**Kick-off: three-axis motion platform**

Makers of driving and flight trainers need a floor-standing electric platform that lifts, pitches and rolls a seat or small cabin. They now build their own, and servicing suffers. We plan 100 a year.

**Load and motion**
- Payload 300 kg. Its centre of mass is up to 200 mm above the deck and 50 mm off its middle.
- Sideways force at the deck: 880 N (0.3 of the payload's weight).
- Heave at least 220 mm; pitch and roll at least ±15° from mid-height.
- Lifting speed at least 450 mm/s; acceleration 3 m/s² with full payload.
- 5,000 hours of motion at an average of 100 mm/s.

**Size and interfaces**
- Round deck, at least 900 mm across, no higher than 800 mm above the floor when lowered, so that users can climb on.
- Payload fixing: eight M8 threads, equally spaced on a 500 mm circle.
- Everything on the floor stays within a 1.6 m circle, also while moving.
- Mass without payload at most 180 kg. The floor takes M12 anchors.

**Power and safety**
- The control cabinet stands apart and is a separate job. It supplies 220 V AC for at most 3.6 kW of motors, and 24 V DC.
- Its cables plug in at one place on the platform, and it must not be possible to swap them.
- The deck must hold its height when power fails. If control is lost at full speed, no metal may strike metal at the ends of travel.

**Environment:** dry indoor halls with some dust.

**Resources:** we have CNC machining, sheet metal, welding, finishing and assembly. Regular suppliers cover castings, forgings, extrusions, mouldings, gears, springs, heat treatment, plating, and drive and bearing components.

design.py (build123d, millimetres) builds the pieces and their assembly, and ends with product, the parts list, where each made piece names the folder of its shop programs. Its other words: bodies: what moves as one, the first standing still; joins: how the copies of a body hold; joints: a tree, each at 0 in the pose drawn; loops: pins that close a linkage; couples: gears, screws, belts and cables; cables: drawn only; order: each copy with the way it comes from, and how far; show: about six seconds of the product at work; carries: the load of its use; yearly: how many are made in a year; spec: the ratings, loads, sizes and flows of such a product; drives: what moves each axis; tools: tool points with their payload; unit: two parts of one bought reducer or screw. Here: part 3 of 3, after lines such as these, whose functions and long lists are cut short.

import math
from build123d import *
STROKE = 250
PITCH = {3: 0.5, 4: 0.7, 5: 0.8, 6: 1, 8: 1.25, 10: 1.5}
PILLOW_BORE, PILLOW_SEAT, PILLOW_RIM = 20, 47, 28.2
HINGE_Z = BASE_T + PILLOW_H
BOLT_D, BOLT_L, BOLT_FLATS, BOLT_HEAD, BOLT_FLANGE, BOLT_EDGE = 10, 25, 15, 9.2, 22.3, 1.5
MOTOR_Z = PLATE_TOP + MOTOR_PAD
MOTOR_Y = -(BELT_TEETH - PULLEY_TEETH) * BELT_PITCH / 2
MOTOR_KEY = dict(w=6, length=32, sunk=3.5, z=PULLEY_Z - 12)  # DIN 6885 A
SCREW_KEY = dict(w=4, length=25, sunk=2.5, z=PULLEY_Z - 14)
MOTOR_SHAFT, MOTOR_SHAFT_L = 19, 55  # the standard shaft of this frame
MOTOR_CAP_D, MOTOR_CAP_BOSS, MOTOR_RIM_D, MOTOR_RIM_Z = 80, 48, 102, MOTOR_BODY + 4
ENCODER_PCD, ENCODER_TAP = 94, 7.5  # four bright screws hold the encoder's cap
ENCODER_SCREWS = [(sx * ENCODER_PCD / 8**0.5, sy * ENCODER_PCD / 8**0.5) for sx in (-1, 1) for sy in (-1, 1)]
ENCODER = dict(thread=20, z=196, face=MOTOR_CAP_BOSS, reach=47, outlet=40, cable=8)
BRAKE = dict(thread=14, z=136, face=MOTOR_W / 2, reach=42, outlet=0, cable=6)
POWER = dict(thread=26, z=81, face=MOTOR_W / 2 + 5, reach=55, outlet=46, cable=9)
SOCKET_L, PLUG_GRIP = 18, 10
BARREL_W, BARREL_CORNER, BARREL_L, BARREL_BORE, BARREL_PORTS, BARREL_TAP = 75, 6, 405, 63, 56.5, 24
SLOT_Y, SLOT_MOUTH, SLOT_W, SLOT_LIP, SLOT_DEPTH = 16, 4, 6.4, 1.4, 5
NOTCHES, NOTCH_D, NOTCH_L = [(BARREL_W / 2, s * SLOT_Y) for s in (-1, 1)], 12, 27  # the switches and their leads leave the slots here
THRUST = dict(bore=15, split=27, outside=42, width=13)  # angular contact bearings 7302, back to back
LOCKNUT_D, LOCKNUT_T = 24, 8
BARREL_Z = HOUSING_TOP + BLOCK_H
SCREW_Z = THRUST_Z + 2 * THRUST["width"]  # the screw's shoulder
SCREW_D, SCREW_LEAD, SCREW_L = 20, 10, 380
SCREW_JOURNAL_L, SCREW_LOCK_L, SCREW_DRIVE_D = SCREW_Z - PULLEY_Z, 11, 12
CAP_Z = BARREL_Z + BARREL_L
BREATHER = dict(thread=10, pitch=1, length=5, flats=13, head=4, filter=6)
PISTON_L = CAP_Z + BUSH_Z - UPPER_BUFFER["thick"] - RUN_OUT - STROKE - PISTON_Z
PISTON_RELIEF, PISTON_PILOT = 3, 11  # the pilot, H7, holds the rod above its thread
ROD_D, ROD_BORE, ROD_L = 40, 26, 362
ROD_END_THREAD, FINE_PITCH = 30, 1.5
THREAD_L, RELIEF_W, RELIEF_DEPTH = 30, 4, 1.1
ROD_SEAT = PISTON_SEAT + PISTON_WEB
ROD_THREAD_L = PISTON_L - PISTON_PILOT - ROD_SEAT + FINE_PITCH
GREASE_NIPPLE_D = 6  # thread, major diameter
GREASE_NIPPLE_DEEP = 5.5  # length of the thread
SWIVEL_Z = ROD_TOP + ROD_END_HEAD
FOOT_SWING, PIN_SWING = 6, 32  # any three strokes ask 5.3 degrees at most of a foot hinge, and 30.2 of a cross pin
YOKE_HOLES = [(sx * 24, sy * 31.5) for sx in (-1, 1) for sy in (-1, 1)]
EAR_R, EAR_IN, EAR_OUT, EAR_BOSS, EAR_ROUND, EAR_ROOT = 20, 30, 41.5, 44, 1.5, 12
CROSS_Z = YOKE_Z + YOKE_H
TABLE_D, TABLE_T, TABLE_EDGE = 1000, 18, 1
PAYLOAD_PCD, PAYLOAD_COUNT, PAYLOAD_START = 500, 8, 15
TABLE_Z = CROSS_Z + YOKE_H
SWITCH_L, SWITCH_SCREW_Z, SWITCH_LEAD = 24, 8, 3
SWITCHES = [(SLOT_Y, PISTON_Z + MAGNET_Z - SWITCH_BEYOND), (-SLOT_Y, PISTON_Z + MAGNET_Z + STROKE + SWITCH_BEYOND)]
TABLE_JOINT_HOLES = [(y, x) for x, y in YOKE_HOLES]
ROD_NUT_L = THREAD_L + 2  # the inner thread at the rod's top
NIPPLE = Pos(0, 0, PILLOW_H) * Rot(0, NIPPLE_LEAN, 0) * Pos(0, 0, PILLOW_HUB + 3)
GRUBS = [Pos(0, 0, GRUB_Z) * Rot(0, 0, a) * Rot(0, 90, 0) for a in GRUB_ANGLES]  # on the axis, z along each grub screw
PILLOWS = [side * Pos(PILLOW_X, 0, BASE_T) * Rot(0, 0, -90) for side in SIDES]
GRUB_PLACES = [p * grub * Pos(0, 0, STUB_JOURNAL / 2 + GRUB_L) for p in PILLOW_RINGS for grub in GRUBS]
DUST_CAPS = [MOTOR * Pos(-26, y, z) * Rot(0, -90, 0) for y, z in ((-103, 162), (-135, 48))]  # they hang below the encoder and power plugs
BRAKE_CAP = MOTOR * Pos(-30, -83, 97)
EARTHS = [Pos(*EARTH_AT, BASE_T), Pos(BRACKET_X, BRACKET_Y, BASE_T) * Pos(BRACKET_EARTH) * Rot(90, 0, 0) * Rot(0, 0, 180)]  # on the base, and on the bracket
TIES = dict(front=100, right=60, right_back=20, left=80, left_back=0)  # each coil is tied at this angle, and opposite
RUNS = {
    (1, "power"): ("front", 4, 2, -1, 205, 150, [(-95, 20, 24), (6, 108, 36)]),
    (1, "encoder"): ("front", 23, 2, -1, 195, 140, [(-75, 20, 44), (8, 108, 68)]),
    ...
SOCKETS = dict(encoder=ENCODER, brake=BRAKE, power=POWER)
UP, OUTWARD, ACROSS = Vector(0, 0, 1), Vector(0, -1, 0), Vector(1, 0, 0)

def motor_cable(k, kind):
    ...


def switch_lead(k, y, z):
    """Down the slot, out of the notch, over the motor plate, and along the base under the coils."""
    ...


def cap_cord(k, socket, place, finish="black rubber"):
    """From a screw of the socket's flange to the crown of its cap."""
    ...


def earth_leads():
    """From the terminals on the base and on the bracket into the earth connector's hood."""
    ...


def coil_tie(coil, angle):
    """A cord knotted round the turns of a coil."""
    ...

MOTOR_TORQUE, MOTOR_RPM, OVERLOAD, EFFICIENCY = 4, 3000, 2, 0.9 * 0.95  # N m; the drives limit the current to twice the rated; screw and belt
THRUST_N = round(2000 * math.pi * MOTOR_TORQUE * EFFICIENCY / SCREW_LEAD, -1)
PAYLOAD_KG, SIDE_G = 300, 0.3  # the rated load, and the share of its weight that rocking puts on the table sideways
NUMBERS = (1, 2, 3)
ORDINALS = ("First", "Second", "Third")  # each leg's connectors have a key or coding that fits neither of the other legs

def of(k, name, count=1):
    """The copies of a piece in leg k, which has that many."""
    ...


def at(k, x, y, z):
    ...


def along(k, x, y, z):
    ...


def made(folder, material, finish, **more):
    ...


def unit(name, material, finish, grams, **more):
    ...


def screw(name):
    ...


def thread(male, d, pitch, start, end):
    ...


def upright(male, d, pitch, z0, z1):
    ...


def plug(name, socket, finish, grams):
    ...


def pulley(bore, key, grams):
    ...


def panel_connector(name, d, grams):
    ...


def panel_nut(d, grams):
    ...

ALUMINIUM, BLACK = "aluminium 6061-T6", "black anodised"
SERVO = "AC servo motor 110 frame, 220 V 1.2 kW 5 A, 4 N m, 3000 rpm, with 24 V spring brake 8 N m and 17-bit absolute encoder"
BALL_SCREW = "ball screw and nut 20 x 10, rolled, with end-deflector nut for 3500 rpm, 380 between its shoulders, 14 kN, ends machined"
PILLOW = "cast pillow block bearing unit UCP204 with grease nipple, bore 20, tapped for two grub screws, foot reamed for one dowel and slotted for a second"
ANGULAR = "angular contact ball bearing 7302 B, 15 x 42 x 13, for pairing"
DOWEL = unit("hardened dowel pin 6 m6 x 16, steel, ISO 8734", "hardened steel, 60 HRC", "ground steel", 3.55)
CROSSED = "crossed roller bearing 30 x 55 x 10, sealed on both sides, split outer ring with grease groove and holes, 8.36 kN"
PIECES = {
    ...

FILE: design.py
    "Piston": made("piston", ALUMINIUM, "aluminium", threads=[upright(False, ROD_D, FINE_PITCH, ROD_SEAT + PISTON_RELIEF, PISTON_L - PISTON_PILOT)]),
    "Guide key": made("guide_key", "acetal (POM)", "white plastic"),
    "Tip guide": made("tip_guide", "acetal (POM)", "white plastic"),
    "Rod": made("rod", "steel C45", "chrome", threads=[upright(True, ROD_D, FINE_PITCH, 0, ROD_THREAD_L), upright(False, ROD_END_THREAD, FINE_PITCH, ROD_L - ROD_NUT_L, ROD_L)]),
    "Rod end": made("rod_end", "steel C45", "chrome", threads=[upright(True, ROD_END_THREAD, FINE_PITCH, -THREAD_L, -RELIEF_W)]),
    "Rod flange": made("rod_flange", "steel C45", "chrome"),
    "Clamp washer": made("clamp_washer", "steel C45", "blackened steel"),
    "Yoke": made("yoke", "alloy steel 42CrMo4", "black paint"),
    "Connector bracket": made("connector_bracket", "mild steel S235", "black paint"),
    "Motor": unit(SERVO, "aluminium", "#17171a paint", 6000, threads=[
        *[thread(True, s["thread"], 1, (0, PLUG_GRIP - SOCKET_L - s["face"], s["z"]), (0, -SOCKET_L - s["face"], s["z"])) for s in SOCKETS.values()],
        *[thread(False, 3, PITCH[3], (x, y, MOTOR_RIM_Z), (x, y, MOTOR_RIM_Z - ENCODER_TAP)) for x, y in ENCODER_SCREWS],
    ]),
    "Encoder screw": {"bought": "ISO7045 M3x6", "finish": "zinc steel"},  # comes fitted in the motor
    "Motor shaft": unit(SERVO, "steel C45", "bright steel", 475),
    "Encoder plug": plug("angled round plug, 15 poles, keyed, for the servo's encoder", ENCODER, "black paint", 70),
    "Brake plug": plug("straight round plug, 3 poles, keyed, 24 V 5 A", BRAKE, "chrome", 30),
    "Power plug": plug("angled round plug, 4 poles, keyed, 500 V 25 A", POWER, "black paint", 110),
    "Dust cap": unit("dust cap on a cord, for a round socket", "PA6", "black plastic", 4),
    "Brake cap": unit("dust cap on a chain, for a round socket", "zinc", "chrome", 10),
    "Motor key": unit("parallel key DIN6885 A 6 x 6 x 32, steel C45", "steel C45", "bright steel", 8.7),
    "Screw key": unit("parallel key DIN6885 A 4 x 4 x 25, steel C45", "steel C45", "bright steel", 3),
    "Motor pulley": pulley(MOTOR_SHAFT, MOTOR_KEY, 108),
    "Screw pulley": pulley(SCREW_DRIVE_D, SCREW_KEY, 123),
    "Belt": unit("timing belt round-tooth 5 mm, 20 wide, endless, 385 long, 77 teeth", "rubber", "black rubber", 26, flexible=True),
    "Ball screw": unit(BALL_SCREW, "bearing steel", "bright steel", 960, threads=[upright(True, THRUST["bore"], 1, -SCREW_JOURNAL_L, SCREW_LOCK_L - SCREW_JOURNAL_L)]),
    "Ball nut": unit(BALL_SCREW, "bearing steel", "grey steel", 370),
    "Lock nut": unit("slotted self-locking bearing nut M15x1, 24 x 8", "steel C45", "zinc steel", 16, threads=[upright(False, THRUST["bore"], 1, 0, LOCKNUT_T)]),
    "Thrust outer ring": unit(ANGULAR, "bearing steel", "bright steel", 55),
    "Thrust inner ring": unit(ANGULAR, "bearing steel", "bright steel", 25),
    "Shaft seal": unit("rotary shaft seal 22 x 35 x 7, type A, NBR", "rubber", "black rubber", 9),
    "Tip outer ring": {"bought": "BEARING 6900"},
    "Tip inner ring": {"bought": "BEARING 6900"},
    "Tip circlip": unit("shaft circlip DIN 471 10 x 1, groove 9.6 x 1.1", "spring steel", "blackened steel", 0.4, flexible=True),
    "Magnet": unit("block magnet 25 x 5 x 3, NdFeB N42, magnetised through its thickness", "NdFeB", "nickel", 2.8),
    "Wear band": unit("piston guide ring for bore 63, 1.55 x 9.7, split, filled PTFE", "PTFE", "brown plastic", 6, flexible=True),
    "Rod bush": unit("dry plain bush, split, steel-backed PTFE, bore 40, outside 44, 25 long", "mild steel strip with sintered bronze and PTFE lining", "bronze", 49),
    "Wiper": unit("rod wiper 40 x 48 x 4 / 7, NBR 90, for a closed groove", "rubber NBR", "black rubber", 3.3),
    "Breather": unit("breather M10x1, 13 across flats, with sintered bronze filter", "brass", "brass", 8, threads=[upright(True, BREATHER["thread"], BREATHER["pitch"], -BREATHER["length"], 0)]),
    "Limit switch": unit("Hall switch for a T-slot, unipolar, opens at 15 mT of a south pole and closes at 11 mT, PNP, 24 V 0.1 A, normally closed", "PA6", "black plastic", 2, threads=[thread(False, 3, 0.5, (0.3 - SLOT_DEPTH, 0, SWITCH_SCREW_Z), (0, 0, SWITCH_SCREW_Z))]),
    "Swivel outer ring": unit(CROSSED, "bearing steel", "ground steel", 70.7),
    "Swivel inner ring": unit(CROSSED, "bearing steel", "ground steel", 49.3),
    "Grease nipple": unit("grease nipple M6, DIN 71412 A, straight", "zinc steel", "zinc steel", 3.1, threads=[upright(True, GREASE_NIPPLE_D, PITCH[GREASE_NIPPLE_D], -GREASE_NIPPLE_DEEP, 0)]),
    "Cross": unit("cardan cross 30 x 80, case-hardened and ground", "case-hardening steel 16MnCr5", "blackened steel", 200),
    "Needle cup": unit("sealed needle bearing cup 16 x 30 for a cardan cross", "bearing steel", "black paint", 47),
    "Cup circlip": unit("bore circlip DIN 472 30 x 1.2, groove 31.4 x 1.3", "spring steel", "blackened steel", 2, flexible=True),
    "Pillow block": unit(PILLOW, "cast iron", "#27352a paint", 500),
    "Pillow outer ring": unit(PILLOW, "bearing steel 100Cr6 with rubber seals", "blackened steel", 88),
    "Pillow inner ring": unit(PILLOW, "bearing steel 100Cr6", "grey steel", 72, threads=[thread(False, 6, 1, *[(grub * Pos(0, 0, d / 2)).position for d in (PILLOW_BORE, PILLOW_RIM)]) for grub in GRUBS]),
    "Base dowel": DOWEL,
    "Table dowel": DOWEL,
    "Nipple cap": unit("grease nipple cap", "LDPE", "red plastic", 0.4),
    **{f"{leg} power connector": panel_connector(f"round panel connector M20 with cable hood, 3 poles and earth, keyed in position {k} of 3, 500 V 25 A", 20, 60) for k, leg in zip(NUMBERS, ORDINALS)},
    **{f"{leg} encoder connector": panel_connector(f"round panel connector M20 with cable hood, 9 poles, keyed in position {k} of 3, shielded", 20, 55) for k, leg in zip(NUMBERS, ORDINALS)},
    **{f"{leg} brake connector": panel_connector(f"round panel connector M16 with cable hood, 3 poles, keyed in position {k} of 3, 24 V 5 A", 16, 35) for k, leg in zip(NUMBERS, ORDINALS)},
    **{f"{leg} signal connector": panel_connector(f"round panel connector M12 with cable hood, {coding}, 24 V 4 A", 12, 22) for leg, coding in zip(ORDINALS, ("4 poles, A-coded", "5 poles, B-coded", "4 poles, D-coded"))},
    "Earth connector": panel_connector("round panel connector M16 with cable hood, 1 pole, keyed, screw-locked, 40 A", 16, 35),
    "Large panel nut": panel_nut(20, 5.3),
    "Small panel nut": panel_nut(16, 3.1),
    "Signal panel nut": panel_nut(12, 1.9),
    "Earth terminal": unit("ring terminal M5, crimped, 4 mm2", "copper", "tin", 1),
    "Spring washer": unit("spring lock washer M5, DIN 127 B, 5.1 x 9.2 x 1.2", "zinc steel", "zinc steel", 0.364),
    "Encoder tag": unit("flag cable marker, red, on 8 mm", "PA6", "red plastic", 1),
    "Power tag": unit("flag cable marker, red, on 9 mm", "PA6", "red plastic", 1),
    "Brake tag": unit("flag cable marker, yellow, on 6 mm", "PA6", "yellow plastic", 1),
    "Pillow bolt": unit("hex flange bolt M10 x 25, class 8.8, black, DIN 6921", "steel, class 8.8", "blackened steel", 30.1, threads=[upright(True, BOLT_D, PITCH[BOLT_D], -3, -BOLT_L)]),
    "Grub screw": screw("ISO4026 M6x5"),
    "Stub screw": screw("ISO4762 M6x16"),
    "Cover screw": screw("ISO4017 M4x10"),
    "Plate washer": screw("ISO7089 M6"),
    "Plate screw": screw("ISO4762 M6x16"),
    "End screw": screw("ISO7380 M5x16"),
    "Draw screw": screw("ISO4762 M5x22"),
    "Motor screw": screw("ISO4762 M8x30"),
    "Pulley set screw": screw("ISO4026 M5x6"),
    "Block screw": screw("ISO4762 M6x20"),
    "Retainer screw": screw("ISO4762 M5x16"),
    "Nut screw": screw("ISO7380 M6x20"),
    "Barrel screw": screw("ISO4762 M8x50"),
    "Grease plug": {"bought": "ISO7380 M4x5", "finish": "zinc steel"},
    "Switch screw": screw("ISO4026 M3x5"),
    "Cap screw": screw("ISO4762 M8x30"),
    "Clamp screw": screw("ISO10642 M8x35"),
    "Flange screw": screw("ISO4762 M8x20"),
    "Table screw": screw("ISO4762 M8x25"),
    "Bracket screw": screw("ISO4762 M6x16"),
    "Earth screw": {"bought": "ISO4762 M5x10"},
}

# What moves as one in each leg: piece, copies in a leg.
LINKS = {
    "leg": {
        "Belt housing": 1, "Hinge stub": 2, "Stub screw": 8, "Pillow inner ring": 2, "Grub screw": 4, "Belt cover": 1, "Cover screw": 6, "Motor plate": 1, "Plate washer": 4, "Plate screw": 4, "End screw": 2,
        "Draw screw": 1, "Belt": 1, "Motor": 1, "Encoder screw": 4, "Motor screw": 4, "Encoder plug": 1, "Brake plug": 1, "Power plug": 1, "Dust cap": 2, "Brake cap": 1, "Encoder tag": 1, "Power tag": 1, "Brake tag": 1,
        "Bearing block": 1, "Block screw": 4, "Shaft seal": 1, "Thrust outer ring": 2, "Bearing retainer": 1, "Retainer screw": 4, "Tip outer ring": 1, "Tip guide": 1,
        "Barrel": 1, "Barrel screw": 4, "Grease plug": 1, "Limit switch": 2, "Switch screw": 2, "Front cap": 1, "Rod bush": 1, "Upper buffer": 1, "Wiper": 1, "Breather": 1, "Cap screw": 4,
    },
    "rotor": {"Motor shaft": 1, "Motor key": 1, "Motor pulley": 1},
    "screw": {"Ball screw": 1, "Thrust inner ring": 2, "Spacer sleeve": 1, "Lock nut": 1, "Screw key": 1, "Screw pulley": 1, "Tip inner ring": 1, "Tip circlip": 1},
    "rod": {"Ball nut": 1, "Nut screw": 6, "Lower buffer": 1, "Piston": 1, "Magnet": 2, "Guide key": 2, "Wear band": 2, "Rod": 1, "Rod end": 1, "Swivel inner ring": 1, "Clamp washer": 1, "Clamp screw": 1},
    "swivel": {"Rod flange": 1, "Grease nipple": 1, "Swivel outer ring": 1, "Flange screw": 4},
    "cross": {"Cross": 1},
}


def yoke_with_cups(k, upper):
    return [of(k, "Yoke", 2)[upper], *of(k, "Needle cup", 4)[2 * upper:][:2], *of(k, "Cup circlip", 4)[2 * upper:][:2]]


def bodies():
    links = {"base": ["Base plate-1"], "table": ["Table-1"]}
    for k in NUMBERS:
        links.update({f"{link} {k}": [c for name, count in pieces.items() for c in of(k, name, count)] for link, pieces in LINKS.items()})
        for link, set_screw in zip(("rotor", "screw"), of(k, "Pulley set screw", 2)):
            links[f"{link} {k}"].append(set_screw)
        links[f"swivel {k}"] += yoke_with_cups(k, False)
        links["table"] += yoke_with_cups(k, True) + of(k, "Table screw", 4) + of(k, "Table dowel", 2)
    return links


def joins(k):
    def pairs(first, count, second, how, others=1):
        return [[a, of(k, second, others)[j * others // count], how] for j, a in enumerate(of(k, first, count))]

    return [
        *[[dowel, "Base plate-1", "press"] for dowel in of(k, "Base dowel", 3)], *[[dowel, "Table-1", "press"] for dowel in of(k, "Table dowel", 2)],
        *pairs("Shaft seal", 1, "Bearing block", "press"), *pairs("Rod bush", 1, "Front cap", "press"), *pairs("Needle cup", 4, "Yoke", "press", 2),
        *pairs("Lower buffer", 1, "Ball nut", "glue"), *pairs("Upper buffer", 1, "Front cap", "glue"), *pairs("Magnet", 2, "Piston", "glue"),
        *pairs("Tip guide", 1, "Tip outer ring", "snap"),
        *pairs("Nipple cap", 2, "Pillow block", "press", 2),
    ]


def joints(k):
    def hinge(name, on, moves, z, axis, limit=None, y=0):
        return {"name": f"{name} {k}", "type": "hinge", "on": on, "moves": moves, "at": at(k, 0, y, z), "axis": along(k, *axis), **({"range": [-limit, limit]} if limit else {})}

    return [
        hinge("foot", "base", f"leg {k}", HINGE_Z, ACROSS, FOOT_SWING),
        {"name": f"lift {k}", "type": "slide", "on": f"leg {k}", "moves": f"rod {k}", "at": at(k, 0, 0, CAP_Z), "axis": list(UP), "range": [0, STROKE]},
        hinge("screw", f"leg {k}", f"screw {k}", SCREW_Z, UP),
        hinge("rotor", f"leg {k}", f"rotor {k}", MOTOR_Z, UP, y=MOTOR_Y),
        hinge("swivel", f"rod {k}", f"swivel {k}", SWIVEL_Z, UP),
        hinge("lower pin", f"swivel {k}", f"cross {k}", CROSS_Z, ACROSS, PIN_SWING),
        *([hinge("upper pin", f"cross {k}", "table", CROSS_Z, OUTWARD, PIN_SWING)] if k == 1 else []),
    ]


# A cross leaves a yoke tilted: it turns about this point (along the ears, up from its centre), then slips out over the far ear
TILT_AT, TILT, TILT_PATH = (-25, -30), 26, [(13.5, 9), (7.5, 6), (0, 60)]


def leg_order(k):
    """The steps of leg k: groups built on the bench, then what goes on the base, and the screws that hold the table."""

    def put(name, count=1, come=UP, travel=60, only=None):
        copies = [f"{name} {k}"] if name[0] == "@" else of(k, name, count)
        return {"put": copies if only is None else [copies[only]], "from": along(k, *come), "travel": travel}

    def rings(name, count=1, only=0, come=UP, travel=50):
        return {"put": [of(k, f"{name} {ring} ring", count)[only] for ring in ("outer", "inner")], "from": along(k, *come), "travel": travel}

    def both_sides(name, count=2, axis=ACROSS, first=0, travel=50):
        return [put(name, count, axis * s, travel, first + j) for j, s in enumerate((1, -1))]

    def in_place(name, count, how):
        return {"put": of(k, name, count), "in_place": how}

    def group(name, *steps):
        return {"group": f"{name} {k}", "steps": list(steps)}

    def tilted(copy, ears, up, sense):
        """The cross into a yoke (sense 1), or a yoke over the cross (sense -1); up is the way the ears point."""
        centre = Vector(0, 0, CROSS_Z) + ears * TILT_AT[0] + up * TILT_AT[1]
        axis = ears.cross(up)
        moves = [ears * a + up * b for a, b in TILT_PATH]
        if sense < 0:
            moves = [-m.rotate(Axis((0, 0, 0), axis), -TILT) for m in moves]
        return {"put": [copy], "turn": {"at": at(k, *centre), "axis": along(k, *axis), "angle": TILT * sense}, "path": [along(k, *m) for m in moves]}

    def from_the_side(name, holes, lift):
        """A yoke's screws come in between the ears, and then along their holes."""
        return [{"put": [copy], "path": [along(k, 0, 0, lift), along(k, math.copysign(30, x), math.copysign(30, y), 0)]} for copy, (x, y) in zip(of(k, name, 4), holes)]

    stub_screws = of(k, "Stub screw", 8)
    bench = [
        group("piston", put("Piston"), put("Magnet", 2, ACROSS, 15), *both_sides("Guide key", axis=OUTWARD, travel=15), in_place("Wear band", 2, "opened")),
        group("tip", put("Tip guide"), rings("Tip", come=-UP, travel=20)),
        group(
            "ram", {"put": of(k, "Ball screw") + of(k, "Ball nut")}, put("@piston", travel=SCREW_L), put("Nut screw", 6, -UP, 25), put("Lower buffer", come=-UP, travel=130),
            put("@tip", travel=20), put("Tip circlip", travel=10), put("Rod", travel=ROD_L), put("Rod end", travel=40),
        ),
        group(
            "block", put("Bearing block"), put("Shaft seal"), rings("Thrust", 2, 0), rings("Thrust", 2, 1), put("Bearing retainer", travel=20), put("Retainer screw", 4, travel=25),
        ),
        # The wiper is folded into its groove
        group("cap", put("Front cap"), put("Rod bush", come=-UP), put("Upper buffer", come=-UP, travel=25), in_place("Wiper", 1, "opened"), put("Breather", come=-OUTWARD, travel=15)),
        group(
            "cylinder", put("@ram"), put("@block", come=-UP, travel=120), put("Spacer sleeve", come=-UP, travel=70), put("Lock nut", come=-UP),
            put("Screw key", come=-OUTWARD, travel=15), put("Screw pulley", come=-UP, travel=40), put("Pulley set screw", 2, -OUTWARD, 20, 1),
            put("Barrel", travel=BARREL_L + 80), put("Barrel screw", 4, -UP, 80), put("Grease plug", come=-ACROSS, travel=10),
            put("@cap", travel=80), put("Cap screw", 4, travel=45),
            *[{"put": [switch], "path": [along(k, 0, 0, BARREL_Z - NOTCH_L / 2 - z), along(k, 20, 0, 0)]} for switch, (_, z) in zip(of(k, "Limit switch", 2), SWITCHES)],
            put("Switch screw", 2, ACROSS, 10),
        ),
        group("motor", {"put": of(k, "Motor") + of(k, "Motor shaft")}, put("Encoder screw", 4, travel=10), put("Motor key", come=ACROSS, travel=15), put("Motor pulley", come=-UP, travel=40), put("Pulley set screw", 2, ACROSS, 20, 0)),
        group(
            "leg", put("Belt housing"), *both_sides("Hinge stub"),
            *[{"put": copies, "from": along(k, s, 0, 0), "travel": 25} for copies, s in ((stub_screws[:4], 1), (stub_screws[4:], -1))],
            put("Motor plate", travel=20), put("Plate washer", 4, travel=15), put("Plate screw", 4, travel=25),
            put("@cylinder"), put("Block screw", 4, -UP, 45), put("@motor"), put("Motor screw", 4, travel=35),
            # The endless belt is laid on from below with the plate slid in; the plate screws are tightened after the draw screw
            in_place("Belt", 1, "wound"), put("Draw screw", come=-OUTWARD, travel=30), put("End screw", 2, travel=25),
            put("Belt cover", come=-UP, travel=20), put("Cover screw", 6, -UP, 15),
            *[{"put": [of(k, name, 2)[j] for name in ("Pillow block", "Pillow outer ring", "Pillow inner ring")], "from": along(k, s, 0, 0), "travel": 50} for j, s in enumerate((1, -1))],
            *[put("Grub screw", 4, p.z_axis.direction, 25, j) for j, p in enumerate(GRUB_PLACES)],
        ),
        group("swivel", put("Rod flange"), rings("Swivel", travel=20), put("Grease nipple", come=-OUTWARD, travel=10)),
        group(  # the universal joint is finished by itself, so that its cups go in under a bench press
            "joint", put("Yoke", 2, only=0),
            tilted(f"Cross-{k}", ACROSS, UP, 1), *both_sides("Needle cup", 4), *both_sides("Cup circlip", 4, travel=10),
            tilted(of(k, "Yoke", 2)[1], -OUTWARD, -UP, -1), *both_sides("Needle cup", 4, -OUTWARD, 2), *both_sides("Cup circlip", 4, -OUTWARD, 2, 10),
        ),
    ]
    on_base = [
        put("Base dowel", 3, travel=20), put("@leg"), put("Pillow bolt", 4, travel=35), *[put("Nipple cap", 2, (p * NIPPLE).z_axis.direction, 10, j) for j, p in enumerate(PILLOWS)],
        put("@swivel", travel=20), put("Clamp washer", travel=15), put("Clamp screw", travel=40), put("@joint", travel=20),
        *from_the_side("Flange screw", YOKE_HOLES, 21),  # the upper yoke tips out of the straight driver's way
        put("Brake plug", come=OUTWARD, travel=15), put("Encoder plug", come=OUTWARD, travel=15), put("Power plug", come=OUTWARD, travel=15),
        in_place("Dust cap", 2, "tied"), in_place("Brake cap", 1, "tied"),
        # A tag's sleeve is pushed onto its cable before the plug is wired
        *[in_place(f"{kind} tag", 1, "tied") for kind in ("Encoder", "Power", "Brake")],
    ]
    return bench, on_base, from_the_side("Table screw", TABLE_JOINT_HOLES, -26)


BENCH, ON_BASE, UNDER_TABLE = [sum(steps, []) for steps in zip(*map(leg_order, NUMBERS))]


def all_of(name, count):
    return [f"{name}-{j + 1}" for j in range(count)]


def lifts(*strokes, seconds=1.0):
    return {"move": {f"lift {k}": s for k, s in zip(NUMBERS, strokes)}, "seconds": seconds}


product = {
    "name": "Three-axis motion platform",
    "yearly": 100,
    "pieces": PIECES,
    "bodies": bodies(),
    "joins": [j for k in NUMBERS for j in joins(k)],
    "joints": [j for k in NUMBERS for j in joints(k)],
    "loops": [{"between": [f"cross {k}", "table"], "at": at(k, 0, y, CROSS_Z), "axis": along(k, *OUTWARD)} for k in NUMBERS[1:] for y in (-EAR_IN, EAR_IN)],  # a pin in each ear
    "couples": [
        *[{"follows": f"screw {k}", "drive": f"lift {k}", "ratio": -360 / SCREW_LEAD, "between": [f"Ball screw-{k}", f"Ball nut-{k}"], "unit": True} for k in NUMBERS],
        *[{"follows": f"rotor {k}", "drive": f"screw {k}", "between": [f"Motor pulley-{k}", f"Screw pulley-{k}"], "belt": f"Belt-{k}"} for k in NUMBERS],
    ],
    "drives": [{"joint": f"lift {k}", "by": [f"Motor-{k}", f"Motor shaft-{k}"], "rated": THRUST_N, "peak": OVERLOAD * THRUST_N, "speed": MOTOR_RPM * SCREW_LEAD / 60, "brake": True} for k in NUMBERS],
    "tools": [{"on": "Table-1", "at": [0, 0, TABLE_Z + TABLE_T], "payload_kg": PAYLOAD_KG}],
    # Supply rails, all from the cabinet, which stands apart and is left out (230 V single phase, 20 A):
    #   motor rail, 3 x 220 V, 5 A rated and 10 A peak from each of three servo drives, which trip on overload;
    #   the drives lie behind a breaker and a contactor, and each has a braking resistor;
    #   24 V, 5 A, for brakes and switches, with a fuse of 1 A for each brake and one of 0.1 A for each leg's switches;
    #   5 V, 0.2 A, from each drive for its encoder.
    # Stop button, category 1 of IEC 60204-1: a safety relay has the drives stop at peak torque at once (16 mm, 0.07 s with the rated load)
    #   and hold while the brakes close; its delayed contacts drop the brake relay after 0.15 s and the contactor, which cuts the drives, after 0.3 s.
    # A mains failure starts the same stop: an emergency supply carries the 24 V and the drives' control boards, and the braking motors feed their own links.
    # A drive that trips shorts its motor's windings. The controller slows each leg at 4 m/s2 toward the ends of its stroke, so full speed ends 31 mm before them.
    # For each leg k, from its column of the connector bracket:
    #   motor: U, V, W and earth of drive k, power cable 4 x 1.5 mm2 shielded, plugs for 25 A;
    #   brake: 24 V, 0.6 A, brake output of drive k, brake cable 2 x 0.75 mm2;
    #   encoder: feedback input of drive k, encoder cable of three shielded pairs;
    #   lower and upper limit switch: the two limit inputs of drive k, a lead of 3 x 0.14 mm2 each, on four poles (24 V, 0 V, two outputs);
    #   an open switch makes the drives stop in the same way; after a reset its own drive may only creep back into the stroke.
    # Each motor is earthed through its power cable; base and bracket each from a screw of their own, by 4 mm2 to the earth connector.
    "cables": [
        *[motor_cable(k, kind) for k, kind in RUNS],
        *[switch_lead(k, y, z) for k in NUMBERS for y, z in SWITCHES],
        *[cap_cord(k, socket, place) for k in NUMBERS for socket, place in zip((ENCODER, POWER), DUST_CAPS)],
        *[cap_cord(k, BRAKE, BRAKE_CAP, "chrome") for k in NUMBERS],
        *earth_leads(),
        *[coil_tie(coil, angle) for coil, first in TIES.items() for angle in (first, first + 180)],
    ],
    "order": [
        {"put": ["Base plate-1"]},
        {"put": ["Connector bracket-1"], "from": list(UP), "travel": 15},
        {"put": all_of("Bracket screw", 2), "from": list(UP), "travel": 20},
        *[{"put": [f"{name}-{j + 1}"], "from": list(place.z_axis.direction), "travel": 15} for j, place in enumerate(EARTHS) for name in ("Earth terminal", "Spring washer", "Earth screw")],
        {"put": [f"{leg} {kind} connector-1" for kind in ("power", "encoder", "brake", "signal") for leg in ORDINALS] + ["Earth connector-1"], "from": list(OUTWARD), "travel": 25},
        {"put": all_of("Large panel nut", 6) + all_of("Small panel nut", 4) + all_of("Signal panel nut", 3), "from": list(-OUTWARD), "travel": 20},
        *BENCH,
        # Until the table is on, a block under each belt housing keeps its leg upright, and two setting pins, stuck through
        # a joint's access holes into the screw holes of its upper yoke, keep that yoke level.
        *ON_BASE,
        {"group": "top", "steps": [{"put": ["Table-1"]}, {"put": all_of("Table dowel", 6), "from": list(-UP), "travel": 20}]},
        # The table rests on a stand at the top of its travel, and the rods are run out to it one at a time, each yoke guided onto its own two dowels.
        # That leaves 275 mm under the rod flanges, from where a straight driver reaches each table screw through the access holes.
        {"put": ["@top"], "from": list(UP), "travel": 20},
        *UNDER_TABLE,
    ],
    "show": [
        lifts(125, 125, 125, seconds=0.8), lifts(2, 187, 187), lifts(248, 63, 63, seconds=1.2), lifts(125, 232, 18), lifts(125, 18, 232, seconds=1.2), lifts(250, 250, 250), lifts(0, 0, 0),
    ],
    "carries": [{"on": ["Table-1"], "newtons": round(9.81 * PAYLOAD_KG, -1)}],
    "spec": {
        "grams": 150000, "volts": 220, "watts": 3600, "mates": [["Table-1", f"PCD {PAYLOAD_PCD}"]],
        "loads": [{"on": "Table-1", "newtons": round(9.81 * SIDE_G * PAYLOAD_KG, -1), "way": list(ACROSS), "at": [0, 0, TABLE_Z + TABLE_T]}],
    },
}
